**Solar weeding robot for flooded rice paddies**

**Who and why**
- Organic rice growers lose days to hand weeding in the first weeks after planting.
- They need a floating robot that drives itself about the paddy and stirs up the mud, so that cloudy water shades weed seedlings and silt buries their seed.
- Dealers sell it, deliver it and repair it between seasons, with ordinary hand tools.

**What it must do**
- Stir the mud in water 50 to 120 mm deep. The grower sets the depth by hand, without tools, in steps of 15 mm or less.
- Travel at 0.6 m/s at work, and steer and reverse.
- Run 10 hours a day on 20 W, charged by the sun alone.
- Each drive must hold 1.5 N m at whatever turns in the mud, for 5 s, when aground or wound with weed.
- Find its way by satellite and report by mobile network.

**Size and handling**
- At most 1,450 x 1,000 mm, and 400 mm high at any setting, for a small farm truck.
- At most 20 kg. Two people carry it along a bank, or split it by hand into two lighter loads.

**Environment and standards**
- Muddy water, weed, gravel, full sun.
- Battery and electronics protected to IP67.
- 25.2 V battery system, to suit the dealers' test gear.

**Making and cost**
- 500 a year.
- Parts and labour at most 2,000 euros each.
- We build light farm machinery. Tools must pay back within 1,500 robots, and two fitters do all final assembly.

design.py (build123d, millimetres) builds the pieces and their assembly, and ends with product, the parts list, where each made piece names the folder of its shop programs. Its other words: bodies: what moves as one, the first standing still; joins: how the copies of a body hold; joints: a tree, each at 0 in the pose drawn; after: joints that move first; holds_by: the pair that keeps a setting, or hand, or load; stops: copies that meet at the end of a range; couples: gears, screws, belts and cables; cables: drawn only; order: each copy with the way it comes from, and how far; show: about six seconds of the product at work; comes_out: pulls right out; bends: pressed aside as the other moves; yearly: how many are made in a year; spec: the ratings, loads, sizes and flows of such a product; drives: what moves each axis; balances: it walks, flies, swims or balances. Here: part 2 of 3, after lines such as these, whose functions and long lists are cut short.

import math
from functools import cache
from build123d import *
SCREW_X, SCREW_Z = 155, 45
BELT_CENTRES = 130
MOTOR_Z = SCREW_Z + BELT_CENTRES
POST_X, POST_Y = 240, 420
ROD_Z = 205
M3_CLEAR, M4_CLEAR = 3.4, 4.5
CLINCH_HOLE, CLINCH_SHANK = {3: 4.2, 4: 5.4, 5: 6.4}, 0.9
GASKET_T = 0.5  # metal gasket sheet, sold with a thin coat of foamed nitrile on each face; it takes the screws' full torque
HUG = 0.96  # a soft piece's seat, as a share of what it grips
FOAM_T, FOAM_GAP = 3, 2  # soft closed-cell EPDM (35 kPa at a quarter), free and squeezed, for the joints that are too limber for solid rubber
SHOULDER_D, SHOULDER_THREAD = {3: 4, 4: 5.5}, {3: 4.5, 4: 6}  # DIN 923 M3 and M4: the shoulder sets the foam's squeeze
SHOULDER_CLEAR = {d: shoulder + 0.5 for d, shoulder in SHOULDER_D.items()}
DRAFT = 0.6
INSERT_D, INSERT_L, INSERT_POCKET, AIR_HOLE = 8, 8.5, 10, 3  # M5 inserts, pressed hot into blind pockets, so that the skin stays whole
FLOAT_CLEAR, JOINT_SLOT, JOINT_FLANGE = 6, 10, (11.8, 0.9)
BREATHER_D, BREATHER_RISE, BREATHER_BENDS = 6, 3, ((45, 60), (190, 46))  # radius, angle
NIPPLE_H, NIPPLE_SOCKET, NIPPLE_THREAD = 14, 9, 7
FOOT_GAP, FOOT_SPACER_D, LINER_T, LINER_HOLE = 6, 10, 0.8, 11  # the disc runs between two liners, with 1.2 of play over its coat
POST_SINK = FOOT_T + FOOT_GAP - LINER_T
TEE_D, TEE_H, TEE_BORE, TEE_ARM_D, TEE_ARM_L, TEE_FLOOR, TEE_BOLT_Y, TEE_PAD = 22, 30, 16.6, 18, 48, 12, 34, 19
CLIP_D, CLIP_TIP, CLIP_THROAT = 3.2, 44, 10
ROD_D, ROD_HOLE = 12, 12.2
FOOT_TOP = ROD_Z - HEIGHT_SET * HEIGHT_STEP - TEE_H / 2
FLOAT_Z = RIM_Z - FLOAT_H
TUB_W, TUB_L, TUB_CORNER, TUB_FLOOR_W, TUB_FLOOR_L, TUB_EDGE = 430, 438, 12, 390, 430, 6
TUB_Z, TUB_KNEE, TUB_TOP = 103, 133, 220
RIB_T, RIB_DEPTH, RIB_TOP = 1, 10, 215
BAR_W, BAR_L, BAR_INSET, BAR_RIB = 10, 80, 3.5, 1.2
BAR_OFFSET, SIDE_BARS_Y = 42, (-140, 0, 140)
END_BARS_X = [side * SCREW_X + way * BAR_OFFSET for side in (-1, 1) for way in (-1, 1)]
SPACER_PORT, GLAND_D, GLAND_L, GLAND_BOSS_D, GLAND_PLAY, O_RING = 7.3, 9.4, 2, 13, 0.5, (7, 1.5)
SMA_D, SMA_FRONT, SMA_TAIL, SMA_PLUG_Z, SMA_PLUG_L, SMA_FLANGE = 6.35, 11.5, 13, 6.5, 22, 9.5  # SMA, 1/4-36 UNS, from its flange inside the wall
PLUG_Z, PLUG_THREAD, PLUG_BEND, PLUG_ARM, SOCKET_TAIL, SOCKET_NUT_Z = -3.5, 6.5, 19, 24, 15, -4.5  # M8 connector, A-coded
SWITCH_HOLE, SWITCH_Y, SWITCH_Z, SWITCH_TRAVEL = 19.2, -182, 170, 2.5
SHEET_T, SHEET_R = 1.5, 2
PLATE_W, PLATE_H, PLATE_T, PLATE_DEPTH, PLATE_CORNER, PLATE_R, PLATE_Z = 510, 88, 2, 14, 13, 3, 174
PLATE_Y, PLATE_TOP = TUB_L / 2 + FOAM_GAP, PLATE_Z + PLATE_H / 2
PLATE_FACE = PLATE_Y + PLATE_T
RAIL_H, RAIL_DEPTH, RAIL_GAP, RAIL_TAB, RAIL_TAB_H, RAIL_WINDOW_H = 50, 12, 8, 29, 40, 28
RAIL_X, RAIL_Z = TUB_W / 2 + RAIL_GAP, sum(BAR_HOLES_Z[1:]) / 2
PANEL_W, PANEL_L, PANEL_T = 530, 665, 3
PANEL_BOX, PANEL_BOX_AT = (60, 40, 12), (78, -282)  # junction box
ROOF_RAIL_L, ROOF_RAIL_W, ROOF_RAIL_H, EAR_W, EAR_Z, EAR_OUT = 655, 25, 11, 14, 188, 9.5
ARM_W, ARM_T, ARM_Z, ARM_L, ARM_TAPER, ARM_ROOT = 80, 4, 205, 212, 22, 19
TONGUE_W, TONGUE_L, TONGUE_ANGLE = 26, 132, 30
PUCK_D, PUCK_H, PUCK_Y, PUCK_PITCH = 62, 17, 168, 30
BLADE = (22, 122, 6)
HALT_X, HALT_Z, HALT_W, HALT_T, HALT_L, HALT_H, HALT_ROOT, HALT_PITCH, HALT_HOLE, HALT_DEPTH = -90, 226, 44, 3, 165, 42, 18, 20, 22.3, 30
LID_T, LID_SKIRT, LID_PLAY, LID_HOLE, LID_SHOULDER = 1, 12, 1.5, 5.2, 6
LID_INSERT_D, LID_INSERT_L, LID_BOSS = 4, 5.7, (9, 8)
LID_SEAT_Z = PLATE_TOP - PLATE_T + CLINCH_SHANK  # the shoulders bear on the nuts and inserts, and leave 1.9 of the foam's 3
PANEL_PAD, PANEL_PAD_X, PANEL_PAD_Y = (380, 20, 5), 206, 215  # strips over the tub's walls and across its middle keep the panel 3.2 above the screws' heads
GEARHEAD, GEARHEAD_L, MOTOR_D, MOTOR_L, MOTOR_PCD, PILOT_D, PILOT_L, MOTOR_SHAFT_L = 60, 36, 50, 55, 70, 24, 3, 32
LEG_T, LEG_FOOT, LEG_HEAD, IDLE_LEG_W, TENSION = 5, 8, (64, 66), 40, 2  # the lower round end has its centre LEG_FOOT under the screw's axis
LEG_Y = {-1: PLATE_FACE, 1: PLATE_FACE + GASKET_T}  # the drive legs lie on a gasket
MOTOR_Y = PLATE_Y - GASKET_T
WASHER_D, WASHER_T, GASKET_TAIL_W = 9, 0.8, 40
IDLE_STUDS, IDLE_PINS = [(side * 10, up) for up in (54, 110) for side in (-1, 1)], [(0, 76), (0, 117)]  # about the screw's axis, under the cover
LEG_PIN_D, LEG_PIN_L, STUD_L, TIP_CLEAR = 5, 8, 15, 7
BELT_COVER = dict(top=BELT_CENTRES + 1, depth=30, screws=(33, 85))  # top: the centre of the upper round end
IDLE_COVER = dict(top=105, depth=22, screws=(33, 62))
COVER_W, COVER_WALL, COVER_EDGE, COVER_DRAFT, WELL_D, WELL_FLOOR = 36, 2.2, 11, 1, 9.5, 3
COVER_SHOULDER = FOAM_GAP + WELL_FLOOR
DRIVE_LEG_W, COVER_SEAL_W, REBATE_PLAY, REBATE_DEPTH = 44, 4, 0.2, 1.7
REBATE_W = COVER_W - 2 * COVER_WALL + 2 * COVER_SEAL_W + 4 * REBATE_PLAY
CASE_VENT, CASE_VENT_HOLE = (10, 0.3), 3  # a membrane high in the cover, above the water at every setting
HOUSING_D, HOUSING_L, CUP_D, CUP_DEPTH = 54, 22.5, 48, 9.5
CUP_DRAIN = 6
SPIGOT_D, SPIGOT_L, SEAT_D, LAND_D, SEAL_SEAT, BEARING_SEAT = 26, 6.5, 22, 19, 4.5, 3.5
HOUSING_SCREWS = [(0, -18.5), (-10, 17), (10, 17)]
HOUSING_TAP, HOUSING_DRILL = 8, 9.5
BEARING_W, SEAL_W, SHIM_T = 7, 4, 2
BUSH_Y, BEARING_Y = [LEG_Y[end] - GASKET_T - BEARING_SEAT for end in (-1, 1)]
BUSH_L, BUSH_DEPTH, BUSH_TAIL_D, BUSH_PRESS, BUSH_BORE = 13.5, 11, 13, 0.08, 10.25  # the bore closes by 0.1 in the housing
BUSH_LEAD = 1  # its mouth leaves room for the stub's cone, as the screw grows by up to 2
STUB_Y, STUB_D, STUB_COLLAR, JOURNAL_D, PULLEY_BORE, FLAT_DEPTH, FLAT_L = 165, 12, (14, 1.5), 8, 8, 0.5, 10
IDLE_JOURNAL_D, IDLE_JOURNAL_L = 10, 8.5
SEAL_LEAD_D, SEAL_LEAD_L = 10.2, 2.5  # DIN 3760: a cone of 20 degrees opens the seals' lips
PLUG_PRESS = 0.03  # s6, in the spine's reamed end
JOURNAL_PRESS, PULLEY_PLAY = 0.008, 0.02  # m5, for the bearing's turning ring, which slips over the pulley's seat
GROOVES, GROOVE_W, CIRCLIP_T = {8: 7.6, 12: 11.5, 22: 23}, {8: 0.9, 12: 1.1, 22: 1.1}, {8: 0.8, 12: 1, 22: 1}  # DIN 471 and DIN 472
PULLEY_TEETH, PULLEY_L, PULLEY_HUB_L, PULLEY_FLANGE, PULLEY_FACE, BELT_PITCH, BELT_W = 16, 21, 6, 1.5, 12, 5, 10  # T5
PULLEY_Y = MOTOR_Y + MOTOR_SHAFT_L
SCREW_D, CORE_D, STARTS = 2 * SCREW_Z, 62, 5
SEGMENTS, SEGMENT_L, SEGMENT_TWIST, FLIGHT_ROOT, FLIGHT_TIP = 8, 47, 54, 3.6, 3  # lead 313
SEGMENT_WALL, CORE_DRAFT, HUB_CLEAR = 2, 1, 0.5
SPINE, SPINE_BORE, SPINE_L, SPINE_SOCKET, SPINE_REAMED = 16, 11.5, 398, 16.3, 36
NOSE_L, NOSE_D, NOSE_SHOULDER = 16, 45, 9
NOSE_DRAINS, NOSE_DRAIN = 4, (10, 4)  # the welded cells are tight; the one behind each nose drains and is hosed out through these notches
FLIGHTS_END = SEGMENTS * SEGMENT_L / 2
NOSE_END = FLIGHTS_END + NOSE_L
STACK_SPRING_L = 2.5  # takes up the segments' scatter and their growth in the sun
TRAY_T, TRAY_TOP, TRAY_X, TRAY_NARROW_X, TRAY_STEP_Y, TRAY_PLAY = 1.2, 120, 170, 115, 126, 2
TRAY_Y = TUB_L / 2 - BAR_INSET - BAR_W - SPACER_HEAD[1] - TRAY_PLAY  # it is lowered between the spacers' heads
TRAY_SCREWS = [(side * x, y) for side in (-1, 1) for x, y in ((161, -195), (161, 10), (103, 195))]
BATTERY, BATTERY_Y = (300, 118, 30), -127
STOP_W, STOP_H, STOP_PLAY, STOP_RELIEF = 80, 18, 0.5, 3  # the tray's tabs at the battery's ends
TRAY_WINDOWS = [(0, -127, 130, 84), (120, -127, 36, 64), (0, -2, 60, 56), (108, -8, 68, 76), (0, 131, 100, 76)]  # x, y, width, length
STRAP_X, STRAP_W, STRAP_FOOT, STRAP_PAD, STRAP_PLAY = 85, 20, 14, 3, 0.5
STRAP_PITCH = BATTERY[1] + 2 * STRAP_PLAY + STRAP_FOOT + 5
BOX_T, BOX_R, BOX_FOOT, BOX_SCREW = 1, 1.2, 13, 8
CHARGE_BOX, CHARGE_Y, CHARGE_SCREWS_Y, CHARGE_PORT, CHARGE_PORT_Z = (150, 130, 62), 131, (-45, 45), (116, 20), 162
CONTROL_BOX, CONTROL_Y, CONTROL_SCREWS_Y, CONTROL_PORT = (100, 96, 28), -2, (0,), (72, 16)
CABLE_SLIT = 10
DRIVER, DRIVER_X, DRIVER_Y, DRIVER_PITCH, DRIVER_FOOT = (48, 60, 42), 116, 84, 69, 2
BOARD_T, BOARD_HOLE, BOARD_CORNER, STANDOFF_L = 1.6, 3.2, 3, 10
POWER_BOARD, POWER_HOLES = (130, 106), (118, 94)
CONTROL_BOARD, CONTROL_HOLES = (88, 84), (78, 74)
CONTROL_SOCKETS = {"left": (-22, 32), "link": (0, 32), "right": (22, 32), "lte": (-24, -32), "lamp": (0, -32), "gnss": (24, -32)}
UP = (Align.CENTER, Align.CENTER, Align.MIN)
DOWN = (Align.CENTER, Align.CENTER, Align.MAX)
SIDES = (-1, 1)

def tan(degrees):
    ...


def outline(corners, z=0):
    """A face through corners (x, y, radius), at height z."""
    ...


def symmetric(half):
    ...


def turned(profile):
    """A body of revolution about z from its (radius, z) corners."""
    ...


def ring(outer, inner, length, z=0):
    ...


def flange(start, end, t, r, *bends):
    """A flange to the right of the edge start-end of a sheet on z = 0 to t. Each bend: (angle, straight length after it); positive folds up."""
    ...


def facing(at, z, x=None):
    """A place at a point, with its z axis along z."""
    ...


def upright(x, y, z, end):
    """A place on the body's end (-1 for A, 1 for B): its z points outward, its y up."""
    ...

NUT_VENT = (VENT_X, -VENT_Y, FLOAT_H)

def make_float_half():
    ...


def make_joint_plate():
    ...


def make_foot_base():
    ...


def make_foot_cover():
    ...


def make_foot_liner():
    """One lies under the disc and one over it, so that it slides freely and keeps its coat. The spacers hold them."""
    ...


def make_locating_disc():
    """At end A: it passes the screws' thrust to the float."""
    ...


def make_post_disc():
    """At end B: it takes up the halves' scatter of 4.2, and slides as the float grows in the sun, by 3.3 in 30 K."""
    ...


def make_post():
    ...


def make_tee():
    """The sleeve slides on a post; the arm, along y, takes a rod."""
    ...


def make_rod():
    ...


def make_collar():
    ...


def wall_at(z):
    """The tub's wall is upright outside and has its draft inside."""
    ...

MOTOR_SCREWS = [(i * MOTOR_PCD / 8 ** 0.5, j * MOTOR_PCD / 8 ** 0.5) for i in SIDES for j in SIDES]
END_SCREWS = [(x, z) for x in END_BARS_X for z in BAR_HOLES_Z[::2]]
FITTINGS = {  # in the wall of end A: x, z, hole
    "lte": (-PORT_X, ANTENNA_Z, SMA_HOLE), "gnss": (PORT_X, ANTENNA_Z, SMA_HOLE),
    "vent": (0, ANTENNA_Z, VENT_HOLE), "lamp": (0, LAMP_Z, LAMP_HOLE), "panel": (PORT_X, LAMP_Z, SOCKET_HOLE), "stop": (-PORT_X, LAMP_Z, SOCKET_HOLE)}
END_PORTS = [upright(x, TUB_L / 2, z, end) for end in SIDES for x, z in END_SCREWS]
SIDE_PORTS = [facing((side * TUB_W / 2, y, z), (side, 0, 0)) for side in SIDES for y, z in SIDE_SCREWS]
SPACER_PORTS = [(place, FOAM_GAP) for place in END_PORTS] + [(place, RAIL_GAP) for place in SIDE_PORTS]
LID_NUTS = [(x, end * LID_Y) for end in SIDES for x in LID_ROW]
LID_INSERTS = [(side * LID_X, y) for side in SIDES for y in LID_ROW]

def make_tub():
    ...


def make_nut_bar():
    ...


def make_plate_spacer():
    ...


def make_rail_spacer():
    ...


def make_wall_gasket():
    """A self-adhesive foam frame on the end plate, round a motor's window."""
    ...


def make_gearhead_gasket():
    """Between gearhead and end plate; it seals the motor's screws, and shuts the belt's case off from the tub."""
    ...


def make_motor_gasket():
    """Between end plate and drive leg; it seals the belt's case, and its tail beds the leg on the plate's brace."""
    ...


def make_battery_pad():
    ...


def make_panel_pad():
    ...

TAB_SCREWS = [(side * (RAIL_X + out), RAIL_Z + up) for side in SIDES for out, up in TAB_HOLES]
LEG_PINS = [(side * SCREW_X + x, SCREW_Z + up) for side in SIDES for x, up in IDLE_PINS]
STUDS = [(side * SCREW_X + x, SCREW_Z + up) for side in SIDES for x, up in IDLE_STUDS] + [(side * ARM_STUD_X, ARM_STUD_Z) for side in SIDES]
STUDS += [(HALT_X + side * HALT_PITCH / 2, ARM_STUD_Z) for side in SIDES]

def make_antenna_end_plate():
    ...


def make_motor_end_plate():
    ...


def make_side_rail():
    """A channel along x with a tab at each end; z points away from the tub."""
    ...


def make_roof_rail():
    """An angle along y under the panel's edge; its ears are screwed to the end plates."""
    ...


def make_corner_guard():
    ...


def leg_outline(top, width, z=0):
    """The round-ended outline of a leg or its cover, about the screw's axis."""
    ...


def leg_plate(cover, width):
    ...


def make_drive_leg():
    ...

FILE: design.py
def make_idle_leg():
    with BuildPart() as leg:
        add(leg_plate(IDLE_COVER, IDLE_LEG_W))
        with Locations(*IDLE_STUDS):
            Cylinder(M4_CLEAR / 2, LEG_T, align=UP, mode=Mode.SUBTRACT)
        with Locations(*IDLE_PINS):  # two pins set the leg in line with the drive leg, and take side knocks
            Cylinder(LEG_PIN_D / 2, LEG_T, align=UP, mode=Mode.SUBTRACT)
    return leg.part


def cover_body(inset, top, depth, screws):
    """A leg's cover as a solid with its screw wells, smaller by inset."""
    with BuildPart() as body:
        extrude(leg_outline(top, COVER_W - 2 * inset), amount=depth - inset, taper=COVER_DRAFT)
        fillet(body.edges().group_by(Axis.Z)[-1], COVER_EDGE - inset)
        with Locations(*[(0, y, 0 if inset else WELL_FLOOR) for y in screws]):
            Cone(WELL_D / 2 + inset, WELL_D / 2 + inset + depth * tan(COVER_DRAFT), depth, align=UP, mode=Mode.SUBTRACT)
    return body.part


def leg_cover(sizes, hole):
    with BuildPart() as cover:
        add(cover_body(0, **sizes))
        add(cover_body(COVER_WALL, **sizes), mode=Mode.SUBTRACT)
        with Locations(*[(0, y, 0) for y in sizes["screws"]]):
            Cylinder(hole / 2, WELL_FLOOR, align=UP, mode=Mode.SUBTRACT)
    return cover.part


def cover_rebate():
    """The seat of the belt cover's gasket, under z = 0."""
    with BuildPart() as rebate:
        extrude(leg_outline(BELT_COVER["top"], REBATE_W), amount=-REBATE_DEPTH)
    return rebate.part


def make_belt_cover():
    with BuildPart() as cover:
        extrude(leg_outline(BELT_COVER["top"], DRIVE_LEG_W, -REBATE_DEPTH), amount=REBATE_DEPTH + COVER_WALL, taper=COVER_DRAFT)
        with Locations(*[(math.copysign((REBATE_W + WASHER_D) / 2, x), BELT_CENTRES + y, 0) for x, y in MOTOR_SCREWS if y < 0]):  # room for the two lower motor screws
            Box(WASHER_D, WASHER_D + TENSION, 4 * COVER_WALL, mode=Mode.SUBTRACT)
        add([cover_rebate(), cover_body(0, **BELT_COVER)], mode=Mode.SUBTRACT)
        add(leg_cover(BELT_COVER, SHOULDER_CLEAR[4]))
        with Locations((0, BELT_CENTRES, BELT_COVER["depth"])):
            Cylinder(CASE_VENT_HOLE / 2, 2 * COVER_WALL, align=DOWN, mode=Mode.SUBTRACT)
    return cover.part


def make_idle_cover():
    return leg_cover(IDLE_COVER, M4_CLEAR)


def make_cover_gasket():
    """Self-adhesive, in the belt cover's rebate."""
    top, (low, high), width = BELT_COVER["top"], BELT_COVER["screws"], REBATE_W - 2 * REBATE_PLAY
    with BuildPart() as gasket:
        with BuildSketch():
            add(leg_outline(top, width))
            add(leg_outline(top, width - 2 * COVER_SEAL_W), mode=Mode.SUBTRACT)
            with Locations((0, low), (0, high)):  # bridges seal the two screws
                Rectangle(width - COVER_SEAL_W, WELL_D + 2 * COVER_WALL)
                Circle(SHOULDER_CLEAR[4] / 2, mode=Mode.SUBTRACT)
        extrude(amount=FOAM_T)
    return gasket.part


def make_housing_gasket():
    with BuildPart() as gasket:
        with BuildSketch():
            Circle(HOUSING_D / 2)
            Circle(SPIGOT_D / 2 + 0.15, mode=Mode.SUBTRACT)
            with Locations(*HOUSING_SCREWS):
                Circle(M4_CLEAR / 2, mode=Mode.SUBTRACT)
        extrude(amount=GASKET_T)
    return gasket.part


CUP_FLOOR = CUP_DEPTH - HOUSING_L
CUP_DRAIN_Z = CUP_FLOOR - CUP_DRAIN / 2 - 1
HOUSING_GROOVE = BEARING_W - BEARING_SEAT


def make_bearing_housing():
    """Seats for two 12 x 22 x 4 lip seals and a 608 bearing or the idle bush. Its cup overlaps the screw's nose, against weed and gravel."""
    r, seat, groove, width, lead = HOUSING_D / 2, SEAT_D / 2, GROOVES[SEAT_D] / 2, GROOVE_W[SEAT_D], 0.5
    with BuildPart() as housing:
        add(turned([
            (CUP_D / 2 + lead, -HOUSING_L), (r - lead, -HOUSING_L), (r, lead - HOUSING_L), (r, -lead), (r - lead, 0), (SPIGOT_D / 2, 0),
            (SPIGOT_D / 2, SPIGOT_L - lead), (SPIGOT_D / 2 - lead, SPIGOT_L), (seat + lead, SPIGOT_L), (seat, SPIGOT_L - lead),
            (seat, HOUSING_GROOVE + width), (groove, HOUSING_GROOVE + width), (groove, HOUSING_GROOVE), (seat, HOUSING_GROOVE),
            (seat, -BEARING_SEAT), (LAND_D / 2, -BEARING_SEAT), (LAND_D / 2, -SEAL_SEAT), (seat, -SEAL_SEAT), (seat, CUP_FLOOR + lead),
            (seat + lead, CUP_FLOOR), (CUP_D / 2, CUP_FLOOR), (CUP_D / 2, lead - HOUSING_L)]))
        with Locations(*[(x, y, 0) for x, y in HOUSING_SCREWS]):
            Cylinder(2, HOUSING_TAP, align=DOWN, mode=Mode.SUBTRACT)  # M4
            Cylinder(1.65, HOUSING_DRILL, align=DOWN, mode=Mode.SUBTRACT)
        with Locations(facing((0, 0, CUP_DRAIN_Z), (0, -1, 0))):  # silt falls out of the cup here
            Cylinder(CUP_DRAIN / 2, HOUSING_D, align=UP, mode=Mode.SUBTRACT)
    return housing.part


def make_idle_bush():
    """A blind bush that keeps its grease and lets the screw grow. A circlip holds it, as it does the bearing."""
    r, tail, bore = (SEAT_D + BUSH_PRESS) / 2, BUSH_TAIL_D / 2, BUSH_BORE / 2
    with BuildPart() as bush:
        add(turned([(bore + BUSH_LEAD, 0), (r - 0.5, 0), (r, 0.5), (r, BEARING_W), (tail, BEARING_W), (tail, BUSH_L - 0.5), (tail - 0.5, BUSH_L), (0, BUSH_L), (0, BUSH_DEPTH), (bore, BUSH_DEPTH), (bore, SEAL_LEAD_L)]))
    return bush.part


# ---------------------------------------------------------------- screws
JOURNAL_GROOVE_Y = BEARING_Y + BEARING_W + SHIM_T
LAND_Y = BEARING_Y - SEAL_LEAD_L  # the seal lands end here


def stub_profile(driven, stock=0):
    """Radius and distance from the robot's middle, from the inner end outward: plug, collar, seal land, its cone, journal. stock is left on what is ground."""
    plug, land, cone, journal, tip, idle = [d / 2 + stock for d in (STUB_D + PLUG_PRESS, STUB_D, SEAL_LEAD_D, JOURNAL_D + JOURNAL_PRESS, PULLEY_BORE - PULLEY_PLAY, IDLE_JOURNAL_D)]
    collar, face = STUB_COLLAR[0] / 2, SPINE_L / 2
    profile = [(plug - 0.5, STUB_Y), (plug, STUB_Y + 1), (plug, face), (collar, face), (collar, face + STUB_COLLAR[1]), (land, face + STUB_COLLAR[1]), (land, LAND_Y)]
    if not driven:
        return profile + [(idle, BEARING_Y), (idle, BUSH_Y + IDLE_JOURNAL_L - 0.5), (idle - 0.5, BUSH_Y + IDLE_JOURNAL_L)]
    profile += [(cone, BEARING_Y), (journal, BEARING_Y), (journal, JOURNAL_GROOVE_Y)]
    return profile + [(tip, JOURNAL_GROOVE_Y + GROOVE_W[JOURNAL_D]), (tip, PULLEY_Y + 0.5), (tip - 0.5, PULLEY_Y + 1)]


def stub_grooves(driven):
    return [(STUB_D, NOSE_END), (JOURNAL_D, JOURNAL_GROOVE_Y)] if driven else [(STUB_D, NOSE_END + STACK_SPRING_L)]


def stub_shaft(driven):
    profile = [(r, y - STUB_Y) for r, y in stub_profile(driven)]
    with BuildPart() as stub:
        add(turned([(0, 0), *profile, (0, profile[-1][1])]))
        for d, y in stub_grooves(driven):
            add(ring(d + 1, GROOVES[d], GROOVE_W[d], y - STUB_Y), mode=Mode.SUBTRACT)
        if driven:
            with Locations((PULLEY_BORE / 2 - FLAT_DEPTH, 0, profile[-1][1])):  # flat for the pulley's set screw
                Box(2, PULLEY_BORE, FLAT_L, align=(Align.MIN, Align.CENTER, Align.MAX), mode=Mode.SUBTRACT)
    return stub.part


def make_drive_stub():
    return stub_shaft(True)


def make_idle_stub():
    return stub_shaft(False)


def make_spine():
    """The square extrusion that keys the segments of a screw. A stub is pressed into each reamed end, up to its collar, and its knurl bites there."""
    with BuildPart() as spine:
        Box(SPINE, SPINE, SPINE_L)
        Cylinder(SPINE_BORE / 2, SPINE_L, mode=Mode.SUBTRACT)
        with Locations(*[facing((0, 0, end * SPINE_L / 2), (0, 0, end)) for end in SIDES]):
            Cylinder(STUB_D / 2, SPINE_REAMED, align=DOWN, mode=Mode.SUBTRACT)  # H7
            Cone(STUB_D / 2, STUB_D / 2 + 0.5, 0.5, align=DOWN, mode=Mode.SUBTRACT)
    return spine.part


def sector(inner, outer, first, last, twist=0):
    """A sector of a ring between two angles, one segment long, twisted along it."""
    with BuildSketch() as face:
        with BuildLine():
            arcs = [CenterArc((0, 0), r, first, last - first) for r in (inner, outer)]
            for end in (0, 1):
                Line(arcs[0] @ end, arcs[1] @ end)
        make_face()
    if twist:
        return Solid.extrude_linear_with_rotation(face.face(), (0, 0, 0), (0, 0, SEGMENT_L), twist)
    return Solid.extrude(face.face(), (0, 0, SEGMENT_L))


SEAM = (360 / STARTS - SEGMENT_TWIST) / 2  # the mould's halves meet this many degrees from the ends of each flight


def beside_flight(way, inner, outer, gap=0):
    """What lies above (1) or below (-1) the first flight, as far as the seams."""
    reach = 360 / STARTS + SEAM
    first, last = (-reach, -gap) if way > 0 else (gap, reach)
    return sector(inner - 1, outer + 1, first, last, SEGMENT_TWIST).intersect(sector(inner, outer, -SEAM, SEGMENT_TWIST + SEAM))[0]


def flight():
    root, tip = CORE_D / 2 - 1.5, SCREW_D / 2
    with BuildSketch() as section:
        with BuildLine():
            sides = Polyline((tip - 1, -FLIGHT_TIP / 2), (root, -FLIGHT_ROOT / 2), (root, FLIGHT_ROOT / 2), (tip - 1, FLIGHT_TIP / 2))
            Spline(sides @ 0, (tip, 0), sides @ 1)
        make_face()
    return Solid.extrude_linear_with_rotation(section.face(), (0, 0, 0), (0, 0, SEGMENT_L), SEGMENT_TWIST)


@cache
def make_right_segment():
    """Rim and hub are hot-plate welded to the next segment's, which shuts the cell between their webs. Drawn as welded, without the stock that melts"""
    r, half, lean = CORE_D / 2, SEGMENT_L / 2, SEGMENT_L * tan(CORE_DRAFT)
    reliefs = []  # the core has its draft away from the flights, both ways
    for way, (low, high) in ((1, (r, r - lean)), (-1, (r - lean, r))):
        with BuildPart() as relief:
            add(beside_flight(way, r - 2, r + 2, 1))
            Cone(low, high, SEGMENT_L, align=UP, mode=Mode.SUBTRACT)
        reliefs.append(relief.part)
    with BuildPart() as segment:
        Cylinder(r + 1, SEGMENT_L, align=UP)
        for relief in reliefs:
            with PolarLocations(0, STARTS):
                add(relief, mode=Mode.SUBTRACT)
        with PolarLocations(0, STARTS):
            add(flight())
        for way in SIDES:  # cored from both ends, round a square hub
            with BuildSketch(Plane((0, 0, half + way * SEGMENT_WALL / 2), z_dir=(0, 0, way))):
                Circle(r - SEGMENT_WALL - lean / 2)
                RectangleRounded(SPINE_SOCKET + 2 * SEGMENT_WALL + lean, SPINE_SOCKET + 2 * SEGMENT_WALL + lean, SEGMENT_WALL, mode=Mode.SUBTRACT)
            extrude(amount=half, taper=-DRAFT, mode=Mode.SUBTRACT)
            loft([square(SPINE_SOCKET, half), square(SPINE_SOCKET + SEGMENT_L * tan(DRAFT), half + way * half)], mode=Mode.SUBTRACT)
    return segment.part


def square(width, z):
    with BuildSketch(Plane.XY.offset(z)) as face:
        Rectangle(width, width)
    return face.sketch


def make_left_segment():
    with BuildPart() as segment:
        add(make_right_segment())
        mirror(about=Plane.XZ, mode=Mode.REPLACE)
    return segment.part


def nose_body(inset):
    r, tip = CORE_D / 2 - inset, NOSE_D / 2 - inset
    shoulder = NOSE_SHOULDER - inset / 2
    with BuildPart() as body:
        add(turned([(0, 0), (r, 0), (r - 0.1, 2 - inset / 2), (tip, shoulder), (tip - 0.2, NOSE_L - inset), (0, NOSE_L - inset)]))
    return body.part


def nose_drains():
    """Notches in the nose's rim, with draft."""
    (width, height), r = NOSE_DRAIN, CORE_D / 2
    with BuildPart() as notches:
        with BuildSketch():
            with PolarLocations(r, NOSE_DRAINS, start_angle=180 / NOSE_DRAINS):
                Rectangle(CORE_D - NOSE_D, width)
        extrude(amount=height, taper=3 * CORE_DRAFT)
        add(nose_body(0), mode=Mode.INTERSECT)
    return notches.part


def make_screw_nose():
    depth = NOSE_L - SEGMENT_WALL
    lean = 2 * depth * tan(DRAFT)
    with BuildPart() as nose:
        add(nose_body(0))
        add([nose_body(SEGMENT_WALL), nose_drains()], mode=Mode.SUBTRACT)
        hub = SPINE_SOCKET + 2 * SEGMENT_WALL
        loft([square(hub, 0), square(hub + lean, depth)])
        loft([square(SPINE_SOCKET + lean, 0), square(SPINE_SOCKET, depth)], mode=Mode.SUBTRACT)
        Cylinder(ROD_HOLE / 2, NOSE_L, align=UP, mode=Mode.SUBTRACT)
        Cylinder(SPINE, HUB_CLEAR, align=UP, mode=Mode.SUBTRACT)  # it bears on its rim, not on its hub
    return nose.part


# ---------------------------------------------------------------- tray and boxes
def grid(pitch, y):
    return [(i * pitch[0] / 2, y + j * pitch[1] / 2) for i in SIDES for j in SIDES]


STANDOFFS = grid(POWER_HOLES, CHARGE_Y) + grid(CONTROL_HOLES, CONTROL_Y)
BOX_SCREWS = [(side * (box[0] / 2 + BOX_SCREW), middle + y) for box, middle, ys in ((CHARGE_BOX, CHARGE_Y, CHARGE_SCREWS_Y), (CONTROL_BOX, CONTROL_Y, CONTROL_SCREWS_Y)) for side in SIDES for y in ys]
DRIVER_SCREWS = grid((2 * DRIVER_X, DRIVER_PITCH), DRIVER_Y)
STRAP_SCREWS = grid((2 * STRAP_X, STRAP_PITCH), BATTERY_Y)
TRAY_NUTS = BOX_SCREWS + DRIVER_SCREWS + STRAP_SCREWS


def make_tray():
    """A tab stands at each end of the battery."""
    root = BATTERY[0] / 2 + STOP_PLAY - BOX_R
    with BuildPart() as tray:
        with BuildSketch():
            add(outline(symmetric([(TRAY_X, -TRAY_Y, 8), (TRAY_X, TRAY_STEP_Y, 8), (TRAY_NARROW_X, TRAY_STEP_Y, 4), (TRAY_NARROW_X, TRAY_Y, 8)])))
            with Locations(*[(side * TRAY_X, BATTERY_Y) for side in SIDES]):
                Rectangle(2 * (TRAY_X - root + STOP_RELIEF), STOP_W + 2 * STOP_RELIEF, mode=Mode.SUBTRACT)
            with Locations((0, BATTERY_Y)):
                Rectangle(2 * root, STOP_W)
            with Locations(*STANDOFFS, *TRAY_NUTS):
                Circle(CLINCH_HOLE[3] / 2, mode=Mode.SUBTRACT)
            with Locations(*TRAY_SCREWS):
                Circle(2, mode=Mode.SUBTRACT)
            for x, y, width, length in TRAY_WINDOWS:  # lightening
                with Locations(*{(-x, y), (x, y)}):
                    RectangleRounded(width, length, 10, mode=Mode.SUBTRACT)
        extrude(amount=TRAY_T)
        for way in SIDES:
            add(flange((way * root, BATTERY_Y - way * STOP_W / 2), (way * root, BATTERY_Y + way * STOP_W / 2), TRAY_T, BOX_R, (90, STOP_H - BOX_R)))
    return tray.part


def folded_box(size, screws):
    """A cover with its top on z = 0, four sides folded down, and feet on the two sides along y."""
    width, length, height = size
    bend = BOX_R + BOX_T
    x, y = width / 2 - bend, length / 2 - bend
    with BuildPart() as box:
        with BuildSketch():
            Rectangle(2 * x, 2 * y - 2)
            Rectangle(2 * x - 2, 2 * y)
        extrude(amount=BOX_T)
        for way in SIDES:
            add(flange((way * x, -way * (y - 1)), (way * x, way * (y - 1)), BOX_T, BOX_R, (-90, height - 2 * bend), (90, BOX_FOOT - BOX_R)))
            add(flange((way * (x - 1), way * y), (-way * (x - 1), way * y), BOX_T, BOX_R, (-90, height - bend - 0.5)))
        with Locations(*[(side * (width / 2 + BOX_SCREW), along, BOX_T - height) for side in SIDES for along in screws]):
            Cylinder(M3_CLEAR / 2, 4 * BOX_T, mode=Mode.SUBTRACT)
    return box.part


def make_charge_cover():
    with BuildPart() as cover:
        add(folded_box(CHARGE_BOX, CHARGE_SCREWS_Y))
        with BuildSketch(Plane.XZ):  # ports for the cables and for air
            with Locations((0, CHARGE_PORT_Z - TRAY_TOP - CHARGE_BOX[2] + BOX_T)):
                RectangleRounded(*CHARGE_PORT, 5)
        extrude(amount=CHARGE_BOX[1], both=True, mode=Mode.SUBTRACT)
        with Locations((0, -CHARGE_BOX[1] / 2, CHARGE_PORT_Z - TRAY_TOP - CHARGE_BOX[2])):  # the cables slip out here, so that it lifts off the fuse
            Box(CABLE_SLIT, 4 * BOX_T, CHARGE_BOX[2], align=DOWN, mode=Mode.SUBTRACT)
    return cover.part


def make_controller_cover():
    with BuildPart() as cover:
        add(folded_box(CONTROL_BOX, CONTROL_SCREWS_Y))
        with BuildSketch():  # ports for the cables
            with Locations(CONTROL_SOCKETS["link"], CONTROL_SOCKETS["lamp"]):
                RectangleRounded(*CONTROL_PORT, 4)
        extrude(amount=BOX_T, mode=Mode.SUBTRACT)
        with Locations(*[(0, end * CONTROL_BOX[1] / 2, 0) for end in SIDES]):  # the cables slip in here, so that it goes on after they are plugged
            Box(CABLE_SLIT, CONTROL_BOX[1] - 2 * CONTROL_SOCKETS["link"][1], 2 * CONTROL_BOX[2], mode=Mode.SUBTRACT)
    return cover.part


def make_battery_strap():
    bend, height = SHEET_R + SHEET_T, BATTERY[2] + STRAP_PAD + SHEET_T
    y = BATTERY[1] / 2 + STRAP_PLAY - SHEET_R
    with BuildPart() as strap:
        Box(STRAP_W, 2 * y, SHEET_T, align=UP)
        for way in SIDES:
            add(flange((way * STRAP_W / 2, way * y), (-way * STRAP_W / 2, way * y), SHEET_T, SHEET_R, (-90, height - 2 * bend), (90, STRAP_FOOT - SHEET_R)))
        with Locations(*[(0, way * STRAP_PITCH / 2, SHEET_T - height) for way in SIDES]):
            Cylinder(M3_CLEAR / 2, 4 * SHEET_T, mode=Mode.SUBTRACT)
    return strap.part


def circuit_board(size, holes):
    with BuildPart() as board:
        with BuildSketch():
            RectangleRounded(*size, BOARD_CORNER)
            with Locations(*grid(holes, 0)):
                Circle(BOARD_HOLE / 2, mode=Mode.SUBTRACT)
        extrude(amount=BOARD_T)
    return board.part


def make_power_board():
    return circuit_board(POWER_BOARD, POWER_HOLES)


def make_controller_board():
    return circuit_board(CONTROL_BOARD, CONTROL_HOLES)


# ---------------------------------------------------------------- bought units
def make_solar_panel():
    with BuildPart() as panel:
        with BuildSketch():
            RectangleRounded(PANEL_W, PANEL_L, 2)
        extrude(amount=PANEL_T)
        with Locations(PANEL_BOX_AT):
            Box(*PANEL_BOX, align=DOWN)
    return panel.part


def make_motor():
    """The gearhead's face lies on z = 0."""
    with BuildPart() as motor:
        with BuildSketch():
            RectangleRounded(GEARHEAD, GEARHEAD, 4)
        extrude(amount=-GEARHEAD_L)
        Cylinder(MOTOR_D / 2, GEARHEAD_L + MOTOR_L, align=DOWN)
        chamfer(motor.edges().group_by(Axis.Z)[0], 3)
        Cylinder(PILOT_D / 2, PILOT_L, align=UP)
        Cylinder(PULLEY_BORE / 2 + 0.05, 24, mode=Mode.SUBTRACT)
        with Locations(*[(x, y, 0) for x, y in MOTOR_SCREWS]):
            Cylinder(2, 12, align=DOWN, mode=Mode.SUBTRACT)
    return motor.part


def make_motor_shaft():
    with BuildPart() as shaft:
        add(turned([(0, -11.9), (PULLEY_BORE / 2, -11.9), (PULLEY_BORE / 2, MOTOR_SHAFT_L - 0.5), (PULLEY_BORE / 2 - 0.5, MOTOR_SHAFT_L), (0, MOTOR_SHAFT_L)]))
        with Locations((PULLEY_BORE / 2 - FLAT_DEPTH, 0, MOTOR_SHAFT_L)):
            Box(2, PULLEY_BORE, 2 * FLAT_L, align=(Align.MIN, Align.CENTER, Align.MAX), mode=Mode.SUBTRACT)
    return shaft.part


def make_pulley():
    """T5, 16 teeth; the hub's end lies on z = 0."""
    tip, depth = 12.31, 1.95
    with BuildPart() as pulley:
        Cylinder(9, PULLEY_HUB_L, align=UP)
        with Locations((0, 0, PULLEY_HUB_L), (0, 0, PULLEY_L - PULLEY_FLANGE)):
            Cylinder(14, PULLEY_FLANGE, align=UP)
        with BuildSketch(Plane.XY.offset(PULLEY_HUB_L + PULLEY_FLANGE)):
            Circle(tip)
            with PolarLocations(tip, PULLEY_TEETH):
                Polygon((0.3, 1.7), (-depth, 0.9), (-depth, -0.9), (0.3, -1.7), align=None, mode=Mode.SUBTRACT)
        extrude(amount=PULLEY_FACE)
        Cylinder(PULLEY_BORE / 2, PULLEY_L, align=UP, mode=Mode.SUBTRACT)
        with Locations(*[facing((0, 0, PULLEY_HUB_L / 2), way) for way in ((1, 0, 0), (0, 1, 0))]):
            Cylinder(2, 10, align=UP, mode=Mode.SUBTRACT)
    return pulley.part


def make_belt():
    """T5, 68 teeth, round two pulleys at y = 0 and y = BELT_CENTRES."""
    r = PULLEY_TEETH * BELT_PITCH / (2 * math.pi)
    teeth = [Location((side * r, k * BELT_PITCH), 90 - 90 * side) for side in SIDES for k in range(1, BELT_CENTRES // BELT_PITCH)]
    for y, start in ((BELT_CENTRES, 0), (0, 180)):
        teeth += [Pos(0, y) * Rot(0, 0, start + k * 360 / PULLEY_TEETH) * Pos(r, 0) for k in range(PULLEY_TEETH // 2 + 1)]
    with BuildPart() as belt:
        with BuildSketch():
            with Locations((0, BELT_CENTRES / 2)):
                SlotCenterToCenter(BELT_CENTRES, 2 * r + 1, rotation=90)
                SlotCenterToCenter(BELT_CENTRES, 2 * r - 0.84, rotation=90, mode=Mode.SUBTRACT)
            with Locations(*teeth):
                Polygon((-0.2, 1.4), (-1.7, 0.85), (-1.7, -0.85), (-0.2, -1.4), align=None)
        extrude(amount=BELT_W / 2, both=True)
    return belt.part


def bearing_ring(seat, race):
    edge = math.copysign(0.3, race - seat)
    return turned([(race, 0), (seat + edge, 0), (seat, 0.3), (seat, BEARING_W - 0.3), (seat + edge, BEARING_W), (race, BEARING_W)])


def make_bearing_inner():
    return bearing_ring(JOURNAL_D / 2, 6.25)


def make_bearing_outer():
    return bearing_ring(SEAT_D / 2, 6.3)


def make_lip_seal():
    """Its closed back lies on z = 0; its open side, with the spring and the lip, looks along +z."""
    r, out = STUB_D / 2, SEAT_D / 2
    return turned([
        (out - 0.3, 0), (out, 0.5), (out, SEAL_W - 0.4), (out - 0.3, SEAL_W), (out - 1.2, SEAL_W), (out - 1.2, 1.1),
        (r + 1.4, 1.1), (r + 1.9, SEAL_W - 0.2), (r + 0.8, SEAL_W - 0.2), (r, SEAL_W - 1), (r + 0.7, 0.6), (r + 1.2, 0)])


def make_o_ring():
    with BuildPart() as seal:
        Torus(sum(O_RING) / 2, O_RING[1] / 2)
    return seal.part


def circlip(d, inward=False):
    floor, (band, lug) = GROOVES[d] / 2, (-2.5, -4.2) if inward else (1.8, 3.3)
    with BuildPart() as clip:
        with BuildSketch():
            Circle(max(floor, floor + band))
            Circle(min(floor, floor + band), mode=Mode.SUBTRACT)
            with PolarLocations(floor + 0.58 * lug, 2, start_angle=-90 - 180 / floor, angular_range=360 / floor, endpoint=True):
                Circle(0.42 * abs(lug))
                Circle(0.6, mode=Mode.SUBTRACT)
            Rectangle(2.4, 2 * d, align=(Align.CENTER, Align.MAX), mode=Mode.SUBTRACT)
        extrude(amount=CIRCLIP_T[d])
    return clip.part


def make_nose_circlip():
    return circlip(STUB_D)


def make_journal_circlip():
    return circlip(JOURNAL_D)


def make_bore_circlip():
    return circlip(SEAT_D, inward=True)


def make_shim():
    return ring(11, JOURNAL_D + 0.1, SHIM_T)


def make_stack_spring():
    """A crest-to-crest wave spring at its fitted length"""
    return ring(16, STUB_D + 0.3, STACK_SPRING_L)


def make_case_vent():
    """Its membrane lets air pass and no water."""
    with BuildPart() as patch:
        Cylinder(CASE_VENT[0] / 2, CASE_VENT[1], align=DOWN)
    return patch.part


def make_leg_pin():
    with BuildPart() as pin:
        add(ring(LEG_PIN_D, 0.6 * LEG_PIN_D, LEG_PIN_L, -LEG_PIN_L / 2))
        Box(0.6, LEG_PIN_D, LEG_PIN_L, align=(Align.CENTER, Align.MIN, Align.CENTER), mode=Mode.SUBTRACT)
    return pin.part

def make_lock_clip():
    """An R-clip: its straight leg lies along x through tee and post, and its wavy leg springs over the tee."""
    grip, loop, bend = (TEE_D + CLIP_D) / 2 + 0.02, 2.4 * CLIP_D, 2 * CLIP_D
    y = CLIP_THROAT + bend
    x = math.sqrt((grip + bend) ** 2 - y ** 2)
    back = -x - math.sqrt((bend + loop) ** 2 - (y - loop) ** 2)
    f, g = loop / (loop + bend), grip / (grip + bend)
    with BuildPart() as clip:
        with BuildLine() as wire:
            Line((CLIP_TIP, 0), (back, 0))
            a = TangentArc((back, 0), (back + f * (-x - back), loop + f * (y - loop)), tangent=(-1, 0))
            b = TangentArc(a @ 1, (-g * x, g * y), tangent=a % 1)
            c = TangentArc(b @ 1, (g * x, g * y), tangent=b % 1)
            TangentArc(c @ 1, (x + 0.77 * bend, y - 0.64 * bend), tangent=c % 1)
        with BuildSketch(Plane((CLIP_TIP, 0, 0), z_dir=(-1, 0, 0))):
            Circle(CLIP_D / 2)
        sweep(path=wire.line)
        chamfer(clip.faces().filter_by(Plane.YZ).sort_by(Axis.X)[-1].edges(), 0.2 * CLIP_D)
    return clip.part


def hexagon(across, z, height, bore=0):
    with BuildPart() as prism:
        with BuildSketch(Plane.XY.offset(z)):
            RegularPolygon(across / 2, 6, major_radius=False)
            if bore:
                Circle(bore / 2, mode=Mode.SUBTRACT)
        extrude(amount=height)
    return prism.part


def make_breather_nipple():
    with BuildPart() as nipple:
        add(hexagon(11, 0, 4))
        Cone(5.5, 4.8, NIPPLE_H, align=UP)
        Cylinder(2.5, NIPPLE_THREAD, align=DOWN)  # M5
        Cylinder(1.25, 3 * NIPPLE_H, mode=Mode.SUBTRACT)
        with Locations((0, 0, NIPPLE_H)):
            Cylinder(HUG * BREATHER_D / 2, NIPPLE_SOCKET, align=DOWN, mode=Mode.SUBTRACT)
    return nipple.part


def breather_path():
    with BuildLine(Plane.XZ) as path:
        run = Line((0, 0), (0, NIPPLE_SOCKET + BREATHER_RISE))
        for radius, angle in BREATHER_BENDS:
            run = JernArc(run @ 1, run % 1, radius, angle)
    return path.wire()


def make_breather_tube():
    path = breather_path()
    with BuildPart() as tube:
        with BuildSketch():
            Circle(BREATHER_D / 2)
            Circle(BREATHER_D / 2 - 1, mode=Mode.SUBTRACT)
        sweep(path=path)
    return tube.part


def make_gnss_antenna():
    with BuildPart() as puck:
        Cylinder(PUCK_D / 2, PUCK_H, align=UP)
        chamfer(puck.edges().group_by(Axis.Z)[-1], 6)
        fillet(puck.edges().filter_by(GeomType.CIRCLE).filter_by_position(Axis.Z, 1, PUCK_H), 4)
        with Locations(*[(side * PUCK_PITCH / 2, 0, 0) for side in SIDES]):
            Cylinder(1.5, 6, align=UP, mode=Mode.SUBTRACT)
    return puck.part


def make_lte_antenna():
    with BuildPart() as blade:
        with BuildSketch():
            RectangleRounded(*BLADE[:2], 6)
        extrude(amount=BLADE[2])
        fillet(blade.edges().group_by(Axis.Z)[-1], 3)
    return blade.part


def make_battery():
    with BuildPart() as pack:
        Box(*BATTERY, align=UP)
        fillet(pack.edges(), 3)
    return pack.part


def make_motor_driver():
    with BuildPart() as driver:
        Box(*DRIVER, align=UP)
        Box(DRIVER[0], DRIVER_PITCH + 9, DRIVER_FOOT, align=UP)
        with Locations(*[(0, way * DRIVER_PITCH / 2, 0) for way in SIDES]):
            Cylinder(M3_CLEAR / 2, DRIVER_FOOT, align=UP, mode=Mode.SUBTRACT)
        with Locations(*[(side * DRIVER[0] / 4, -DRIVER[1] / 2, 30) for side in SIDES]):
            Box(14, 6, 8)  # keyed sockets for supply and signals
        with Locations((0, 0, DRIVER[2])):
            Box(10, 22, 6)  # keyed socket for the motor
    return driver.part


def make_vent_plug():
    """Its membrane, under the cap, lets air pass and no water."""
    with BuildPart() as plug:
        add(turned([(0, -10), (5.3, -10), (6, -9.3), (6, 0), (7.5, 0), (7.5, 5.5), (6.5, 6.5), (0, 6.5)]))
        add(hexagon(16, 0, 3))
    return plug.part


def make_vent_nut():
    return hexagon(15, 0, 3, 12)


def make_antenna_socket():
    """It goes in from inside the tub: its flange, with the O-ring, bears on z = 0, and its nut is outside."""
    with BuildPart() as socket:
        add(turned([(0, -SMA_TAIL), (2, -SMA_TAIL), (2, 0), (SMA_D / 2, 0), (SMA_D / 2, SMA_FRONT), (0, SMA_FRONT)]))
        add(hexagon(SMA_FLANGE, -2.5, 2.5))
    return socket.part


def make_antenna_socket_nut():
    return hexagon(8, 0, 2, SMA_D)


def make_antenna_plug():
    depth = SMA_FRONT - SMA_PLUG_Z
    with BuildPart() as plug:
        add(hexagon(8, 0, depth + 3))
        Cone(3.2, 2.4, SMA_PLUG_L, align=UP)
        Cylinder(SMA_D / 2, depth, align=UP, mode=Mode.SUBTRACT)
    return plug.part


def make_panel_socket():
    return turned([(0, -SOCKET_TAIL), (2.4, -SOCKET_TAIL), (2.4, -12), (5, -12), (5, 0), (6.5, 0), (6.5, 2.6), (6.1, 3), (4, 3), (4, -4), (0, -4)])


def make_panel_socket_nut():
    return hexagon(12, SOCKET_NUT_Z, 2.5, 10.08)


def make_panel_plug():
    with BuildPart() as plug:
        add(turned([(0, 0), (3.6, 0), (4, 0.4), (4, PLUG_THREAD), (5, PLUG_THREAD), (5, 11), (6.25, 11), (6.25, PLUG_BEND + 4), (4, PLUG_BEND + 6.25), (0, PLUG_BEND + 6.25)]))
        with Locations(facing((0, 0, PLUG_BEND), (1, 0, 0))):
            Cylinder(5.5, PLUG_ARM, align=UP)
    return plug.part


def make_power_switch():
    with BuildPart() as switch:
        add(turned([(0, -30), (8.5, -30), (8.5, -16), (9.5, -16), (9.5, 0), (11, 0), (11, 1.2), (10.2, 2), (7.35, 2), (7.35, -0.5 - SWITCH_TRAVEL), (0, -0.5 - SWITCH_TRAVEL)]))
        with Locations(*[(side * 4.75, 0, -30) for side in SIDES]):
            Box(0.5, 2.8, 7, align=DOWN)
    return switch.part


def make_switch_button():
    return turned([(0, -0.5), (7.25, -0.5), (7.25, 2), (7, 2.3), (0, 2.3)])


def make_switch_nut():
    return hexagon(22, 0, 3, 19)


def make_stop_button():
    return turned([
        (0, -HALT_DEPTH), (10, -HALT_DEPTH), (10, -16), (11, -16), (11, 0), (15, 0), (15, 2), (12, 4), (12, 12), (20, 16), (20, 22), (16, 26), (0, 26)])


def make_stop_button_nut():
    return hexagon(26, 0, 3, 22)


def make_lamp():
    return turned([(0, -22), (5, -22), (5, 0), (6, 0), (6, 1.2), (5.4, 1.8), (3.2, 1.8), (2.2, 3.1), (0, 3.1)])


def make_lamp_nut():
    return hexagon(13, 0, 2, 10)


# ---------------------------------------------------------------- fasteners
BUTTON_HEADS = {3: (5.7, 1.65, 2), 4: (7.6, 2.2, 2.5), 5: (9.5, 2.75, 3)}  # ISO 7380: diameter, height, key


def make_button_screw(d, length):
    head, height, key = BUTTON_HEADS[d]
    with BuildPart() as screw:
        with BuildSketch(Plane.XZ):
            with BuildLine():
                Polyline((0.2 * head, height), (0, height), (0, -length), (0.38 * d, -length), (d / 2, 0.12 * d - length), (d / 2, 0), (head / 2, 0), (head / 2, 0.15 * height))
                RadiusArc((head / 2, 0.15 * height), (0.2 * head, height), -0.6 * head)
            make_face()
        revolve(axis=Axis.Z)
        add(hexagon(key, 0.35 * height, height), mode=Mode.SUBTRACT)
    return screw.part


def make_joint_screw():
    """ISO 7380-2 M5 x 10: its flange covers the slot."""
    with BuildPart() as screw:
        add(make_button_screw(5, 10))
        Cylinder(JOINT_FLANGE[0] / 2, JOINT_FLANGE[1], align=UP)
    return screw.part


SHOULDER_HEADS = {3: (7, 1.8, 0.8), 4: (8.5, 2.4, 1.2)}  # DIN 923: diameter, height, slot


def make_shoulder_screw(d, length):
    r, tip, (head, height, slot) = SHOULDER_D[d] / 2, -length - SHOULDER_THREAD[d], SHOULDER_HEADS[d]
    with BuildPart() as screw:
        add(turned([(0, tip), (0.38 * d, tip), (d / 2, tip + 0.12 * d), (d / 2, -length), (r, -length), (r, 0), (head / 2, 0), (head / 2, height - 0.4), (head / 2 - 0.4, height), (0, height)]))
        with Locations((0, 0, height)):
            Box(head + 1, slot, height, mode=Mode.SUBTRACT)
    return screw.part


def make_set_screw(length):
    with BuildPart() as screw:
        add(turned([(0, -length), (1.55, -length), (2, 0.45 - length), (2, 0), (0, 0)]))
        add(hexagon(2, -2, 2), mode=Mode.SUBTRACT)
    return screw.part


def make_tray_screw():
    with BuildPart() as screw:
        add(turned([(0, -9.5), (0.35, -9.5), (1.75, -6.7), (1.75, 0), (3.3, 0), (3.3, 1.7), (2.25, 2.9), (0, 2.9)]))
        with Locations((0, 0, 2.9)):
            Box(3.6, 0.8, 3, mode=Mode.SUBTRACT)
            Box(0.8, 3.6, 3, mode=Mode.SUBTRACT)
    return screw.part


def make_lock_nut():
    with BuildPart() as nut:
        add(hexagon(7, 0, 3.2, 4))
        add(turned([(2, 3.2), (3.3, 3.2), (2.8, 5), (2, 5)]))
    return nut.part


def make_clinch_nut(d):
    body, height = {3: (6.3, 1.5), 4: (7.9, 2), 5: (8.7, 2)}[d]
    shank = CLINCH_HOLE[d] / 2
    return turned([(d / 2, -CLINCH_SHANK), (shank, -CLINCH_SHANK), (shank, 0), (body / 2, 0), (body / 2, height), (d / 2, height)])


def make_stud():
    return turned([(0, 0), (2, 0), (2, STUD_L - 0.5), (1.55, STUD_L), (0, STUD_L)])


def make_standoff():
    return ring(CLINCH_HOLE[3], 3, STANDOFF_L)


def make_foot_spacer():
    return ring(FOOT_SPACER_D, 5.3, FOOT_GAP)


def make_washer():
    return ring(WASHER_D, 4.3, WASHER_T)


def make_float_insert():
    """Without its knurls, which stand 0.2 out and melt into the pocket's wall"""
    return ring(INSERT_D, 5, INSERT_L, -INSERT_L)


def make_lid_insert():
    """Without its knurls"""
    return ring(LID_INSERT_D, 3, LID_INSERT_L, -LID_INSERT_L)


# ---------------------------------------------------------------- places
HALVES = [Location((0, 0, FLOAT_Z), (0, 0, turn)) for turn in (0, 180)]
CORNERS = [(side, end) for end in SIDES for side in SIDES]
POSTS = [Pos(side * POST_X, end * POST_Y) for side, end in CORNERS]
TEES = [post * Location((0, 0, ROD_Z), (0, 0, 90 + 90 * end)) for post, (side, end) in zip(POSTS, CORNERS)]
COLLARS = [facing((side * POST_X, end * PLATE_FACE, ROD_Z), (0, end, 0), (side, 0, 0)) for side, end in CORNERS]
AXLES = [facing((side * SCREW_X, 0, SCREW_Z), (0, 1, 0)) for side in SIDES]  # z along the screw, toward end B
FLIP = Rot(0, 180, 0)
MOTORS = [facing((side * SCREW_X, MOTOR_Y, MOTOR_Z), (0, 1, 0)) for side in SIDES]
PULLEYS = [facing((side * SCREW_X, PULLEY_Y, z), (0, -1, 0)) for z in (SCREW_Z, MOTOR_Z) for side in SIDES]
BARS = [Location((x, end * (TUB_L / 2 - BAR_INSET - BAR_W / 2), RIB_TOP), (0, 0, 90)) for end in SIDES for x in END_BARS_X]
BARS += [Pos(side * (TUB_W / 2 - BAR_INSET - BAR_W / 2), y, RIB_TOP) for side in SIDES for y in SIDE_BARS_Y]
PANEL_PADS = [Location((0, k * PANEL_PAD_Y, 0), (0, 0, 90)) for k in (-1, 0, 1)] + [Pos(side * PANEL_PAD_X, 0) for side in SIDES]
RAILS = [facing((side * RAIL_X, 0, RAIL_Z), (side, 0, 0)) for side in SIDES]
BREATHERS = [half * Pos(NUT_VENT) * Pos(0, 0, NIPPLE_H - NIPPLE_SOCKET) for half in HALVES]
SWITCH = facing((-TUB_W / 2, SWITCH_Y, SWITCH_Z), (-1, 0, 0))
HALT = upright(HALT_X, PLATE_FACE + HALT_L, HALT_Z, -1)
TONGUE = Pos(0, -PLATE_FACE - ARM_L, ARM_Z + 2 * ARM_T) * Rot(-TONGUE_ANGLE, 0, 0) * Pos(0, 0, -ARM_T)  # the tongue's root, on its upper face
DISC_Z = FOOT_TOP - POST_SINK
STRAP_Z = TRAY_TOP + BATTERY[2] + STRAP_PAD


def on_legs(out, points=((0, 0),), ends=SIDES):
    """Places on the legs, out from their inner face; points are about the screw's axis."""
    return [upright(side * SCREW_X, LEG_Y[end] + out, SCREW_Z, end) * Pos(*point) for end in ends for side in SIDES for point in points]


def on_float(points, up=0):
    return [half * Pos(x, y, z + up) for half in HALVES for x, y, z in points]


def segments(axle, hand):
    """Each segment sits three quarter turns on from the last, so that the five flights run on."""
    return [axle * Location((0, 0, k * SEGMENT_L - FLIGHTS_END), (0, 0, hand * 270 * k)) for k in range(SEGMENTS)]


def fitting(name, out=0):
    x, z, _ = FITTINGS[name]
    return upright(x, TUB_L / 2 + out, z, -1)


def behind_wall(place, across):
    """The place of a nut or flange inside the tub, behind a fitting."""
    return place * Pos(0, 0, -wall_at(place.position.Z - across / 2)) * FLIP


ANTENNA_SOCKETS = {name: behind_wall(fitting(name), SMA_FLANGE) * FLIP for name in ("lte", "gnss")}


if __name__ == "__main__":
    float_half, joint_plate, foot_base, foot_cover = make_float_half(), make_joint_plate(), make_foot_base(), make_foot_cover()
    locating_disc, post_disc, foot_liner, foot_spacer = make_locating_disc(), make_post_disc(), make_foot_liner(), make_foot_spacer()
    post, tee, rod, collar, lock_clip = make_post(), make_tee(), make_rod(), make_collar(), make_lock_clip()
    float_insert, nipple, breather_tube = make_float_insert(), make_breather_nipple(), make_breather_tube()
    nut_bar, wall_gasket, side_rail, roof_rail = make_nut_bar(), make_wall_gasket(), make_side_rail(), make_roof_rail()
    battery_pad, panel_pad, lid_insert = make_battery_pad(), make_panel_pad(), make_lid_insert()
    drive_leg, idle_leg, belt_cover, idle_cover = make_drive_leg(), make_idle_leg(), make_belt_cover(), make_idle_cover()
    cover_gasket, housing_gasket, housing, idle_bush = make_cover_gasket(), make_housing_gasket(), make_bearing_housing(), make_idle_bush()
    spine, drive_stub, idle_stub, nose = make_spine(), make_drive_stub(), make_idle_stub(), make_screw_nose()
    leg_pin, case_vent = make_leg_pin(), make_case_vent()
    right_segment, left_segment = make_right_segment(), make_left_segment()
    motor, motor_shaft, pulley, belt, driver = make_motor(), make_motor_shaft(), make_pulley(), make_belt(), make_motor_driver()
    bearing_inner, bearing_outer, lip_seal, shim = make_bearing_inner(), make_bearing_outer(), make_lip_seal(), make_shim()
    nose_circlip, journal_circlip, bore_circlip = make_nose_circlip(), make_journal_circlip(), make_bore_circlip()
    gearhead_gasket, motor_gasket, stack_spring, corner_guard = make_gearhead_gasket(), make_motor_gasket(), make_stack_spring(), make_corner_guard()
    antenna_socket, antenna_socket_nut, antenna_plug = make_antenna_socket(), make_antenna_socket_nut(), make_antenna_plug()
    strap, standoff, stud, tray_screw = make_battery_strap(), make_standoff(), make_stud(), make_tray_screw()
    m3x6, m3x8, m5x8, m5x16 = [make_button_screw(*size) for size in ((3, 6), (3, 8), (5, 8), (5, 16))]
    m4x6, m4x8, m4x10, m4x12, m4x16, m4x25 = [make_button_screw(4, length) for length in (6, 8, 10, 12, 16, 25)]
    lid_screw, belt_cover_screw, joint_screw = make_shoulder_screw(3, LID_SHOULDER), make_shoulder_screw(4, COVER_SHOULDER), make_joint_screw()
    lock_nut, set_screw, clinch_m3, clinch_m4, clinch_m5 = make_lock_nut(), make_set_screw(4), *map(make_clinch_nut, (3, 4, 5))
    rail_spacer, plate_spacer, o_ring, washer = make_rail_spacer(), make_plate_spacer(), make_o_ring(), make_washer()
    assembly = Compound(children=[
        Location((0, 0, TUB_Z)) * make_tub(),  # Tub-1
        *[Location((x, y, LID_SEAT_Z)) * lid_insert for x, y in LID_INSERTS],  # Lid insert
        *[place * nut_bar for place in BARS],  # Nut bar
        *[upright(side * SCREW_X, PLATE_Y - FOAM_T, MOTOR_Z, 1) * wall_gasket for side in SIDES],  # Wall gasket
        *[place * Pos(0, 0, FOAM_GAP) * plate_spacer for place in END_PORTS],  # Plate spacer
        *[place * Pos(0, 0, gap - GLAND_PLAY - GLAND_L + O_RING[1] / 2) * o_ring for place, gap in SPACER_PORTS],  # Spacer seal
        upright(0, PLATE_Y, PLATE_Z, -1) * make_antenna_end_plate(),  # Antenna end plate-1
        upright(0, PLATE_Y, PLATE_Z, 1) * make_motor_end_plate(),  # Motor end plate-1
        *[upright(x, PLATE_Y, z, -1) * stud for x, z in STUDS],  # Stud
        *[facing((side * (PLATE_W / 2 - PLATE_T), end * (PLATE_Y + EAR_OUT), EAR_Z), (-side, 0, 0)) * clinch_m3 for side, end in CORNERS],  # Roof nut
        *[Location((x, y, PLATE_TOP - PLATE_T)) * FLIP * clinch_m3 for x, y in LID_NUTS],  # Lid nut
        *[upright(x, PLATE_FACE, z, end) * m4x10 for end in SIDES for x, z in END_SCREWS],  # Plate screw
        *[place * side_rail for place in RAILS],  # Side rail
        *[facing((x, end * (PLATE_Y - SHEET_T), z), (0, -end, 0)) * clinch_m4 for end in SIDES for x, z in TAB_SCREWS],  # Rail nut
        *[upright(x, PLATE_FACE, z, end) * m4x6 for end in SIDES for x, z in TAB_SCREWS],  # Tab screw
        *[place * Pos(0, 0, RAIL_GAP) * rail_spacer for place in SIDE_PORTS],  # Rail spacer
        *[place * Pos(0, 0, RAIL_GAP + SHEET_T) * m4x10 for place in SIDE_PORTS],  # Rail screw
        *[place * motor for place in MOTORS],  # Motor
        *[place * motor_shaft for place in MOTORS],  # Motor shaft
        *[upright(side * SCREW_X, MOTOR_Y, MOTOR_Z, 1) * gearhead_gasket for side in SIDES],  # Gearhead gasket
        *[upright(side * SCREW_X, PLATE_FACE, MOTOR_Z, 1) * motor_gasket for side in SIDES],  # Motor gasket
        *[place * drive_leg for place in on_legs(0, ends=[1])],  # Drive leg
        *[place * idle_leg for place in on_legs(0, ends=[-1])],  # Idle leg
        *[place * Pos(0, BELT_CENTRES) * washer for place in on_legs(LEG_T, MOTOR_SCREWS, [1])],  # Motor washer
        *[place * Pos(0, BELT_CENTRES) * m4x16 for place in on_legs(LEG_T + WASHER_T, MOTOR_SCREWS, [1])],  # Motor screw
        *[place * lock_nut for place in on_legs(LEG_T, IDLE_STUDS, [-1])],  # Leg nut
        *[upright(x, PLATE_Y + LEG_PIN_L / 2 - 0.5, z, -1) * leg_pin for x, z in LEG_PINS],  # Leg pin
        *[place * housing for place in on_legs(-GASKET_T)],  # Bearing housing
        *[place * housing_gasket for place in on_legs(-GASKET_T)],  # Housing gasket
        *[place * m4x12 for place in on_legs(LEG_T, HOUSING_SCREWS)],  # Housing screw
        *[place * FLIP * lip_seal for k in (0, 1) for place in on_legs(-GASKET_T - SEAL_SEAT - k * SEAL_W)],  # Lip seal
        *[place * idle_bush for place in on_legs(-GASKET_T - BEARING_SEAT, ends=[-1])],  # Idle bush
        *[axle * Pos(0, 0, BEARING_Y) * bearing_outer for axle in AXLES],  # Bearing outer ring
        *[axle * Pos(0, 0, BEARING_Y) * bearing_inner for axle in AXLES],  # Bearing inner ring
        *[place * bore_circlip for place in on_legs(HOUSING_GROOVE - GASKET_T)],  # Bore circlip
        *[axle * Pos(0, 0, BEARING_Y + BEARING_W) * shim for axle in AXLES],  # Shim
        *[axle * Pos(0, 0, JOURNAL_GROOVE_Y) * journal_circlip for axle in AXLES],  # Journal circlip
        *[axle * spine for axle in AXLES],  # Spine
        *[axle * Pos(0, 0, STUB_Y) * drive_stub for axle in AXLES],  # Drive stub
        *[axle * FLIP * Pos(0, 0, STUB_Y) * idle_stub for axle in AXLES],  # Idle stub
        *[place * right_segment for place in segments(AXLES[0], 1)],  # Right-hand segment
        *[place * left_segment for place in segments(AXLES[1], -1)],  # Left-hand segment
        *[axle * turn * Pos(0, 0, FLIGHTS_END) * nose for axle in AXLES for turn in (FLIP, Pos())],  # Screw nose
        *[axle * FLIP * Pos(0, 0, NOSE_END) * stack_spring for axle in AXLES],  # Stack spring
        *[axle * turn * Pos(0, 0, NOSE_END) * nose_circlip for axle in AXLES for turn in (FLIP * Pos(0, 0, STACK_SPRING_L), Pos())],  # Nose circlip
        *[place * pulley for place in PULLEYS],  # Pulley
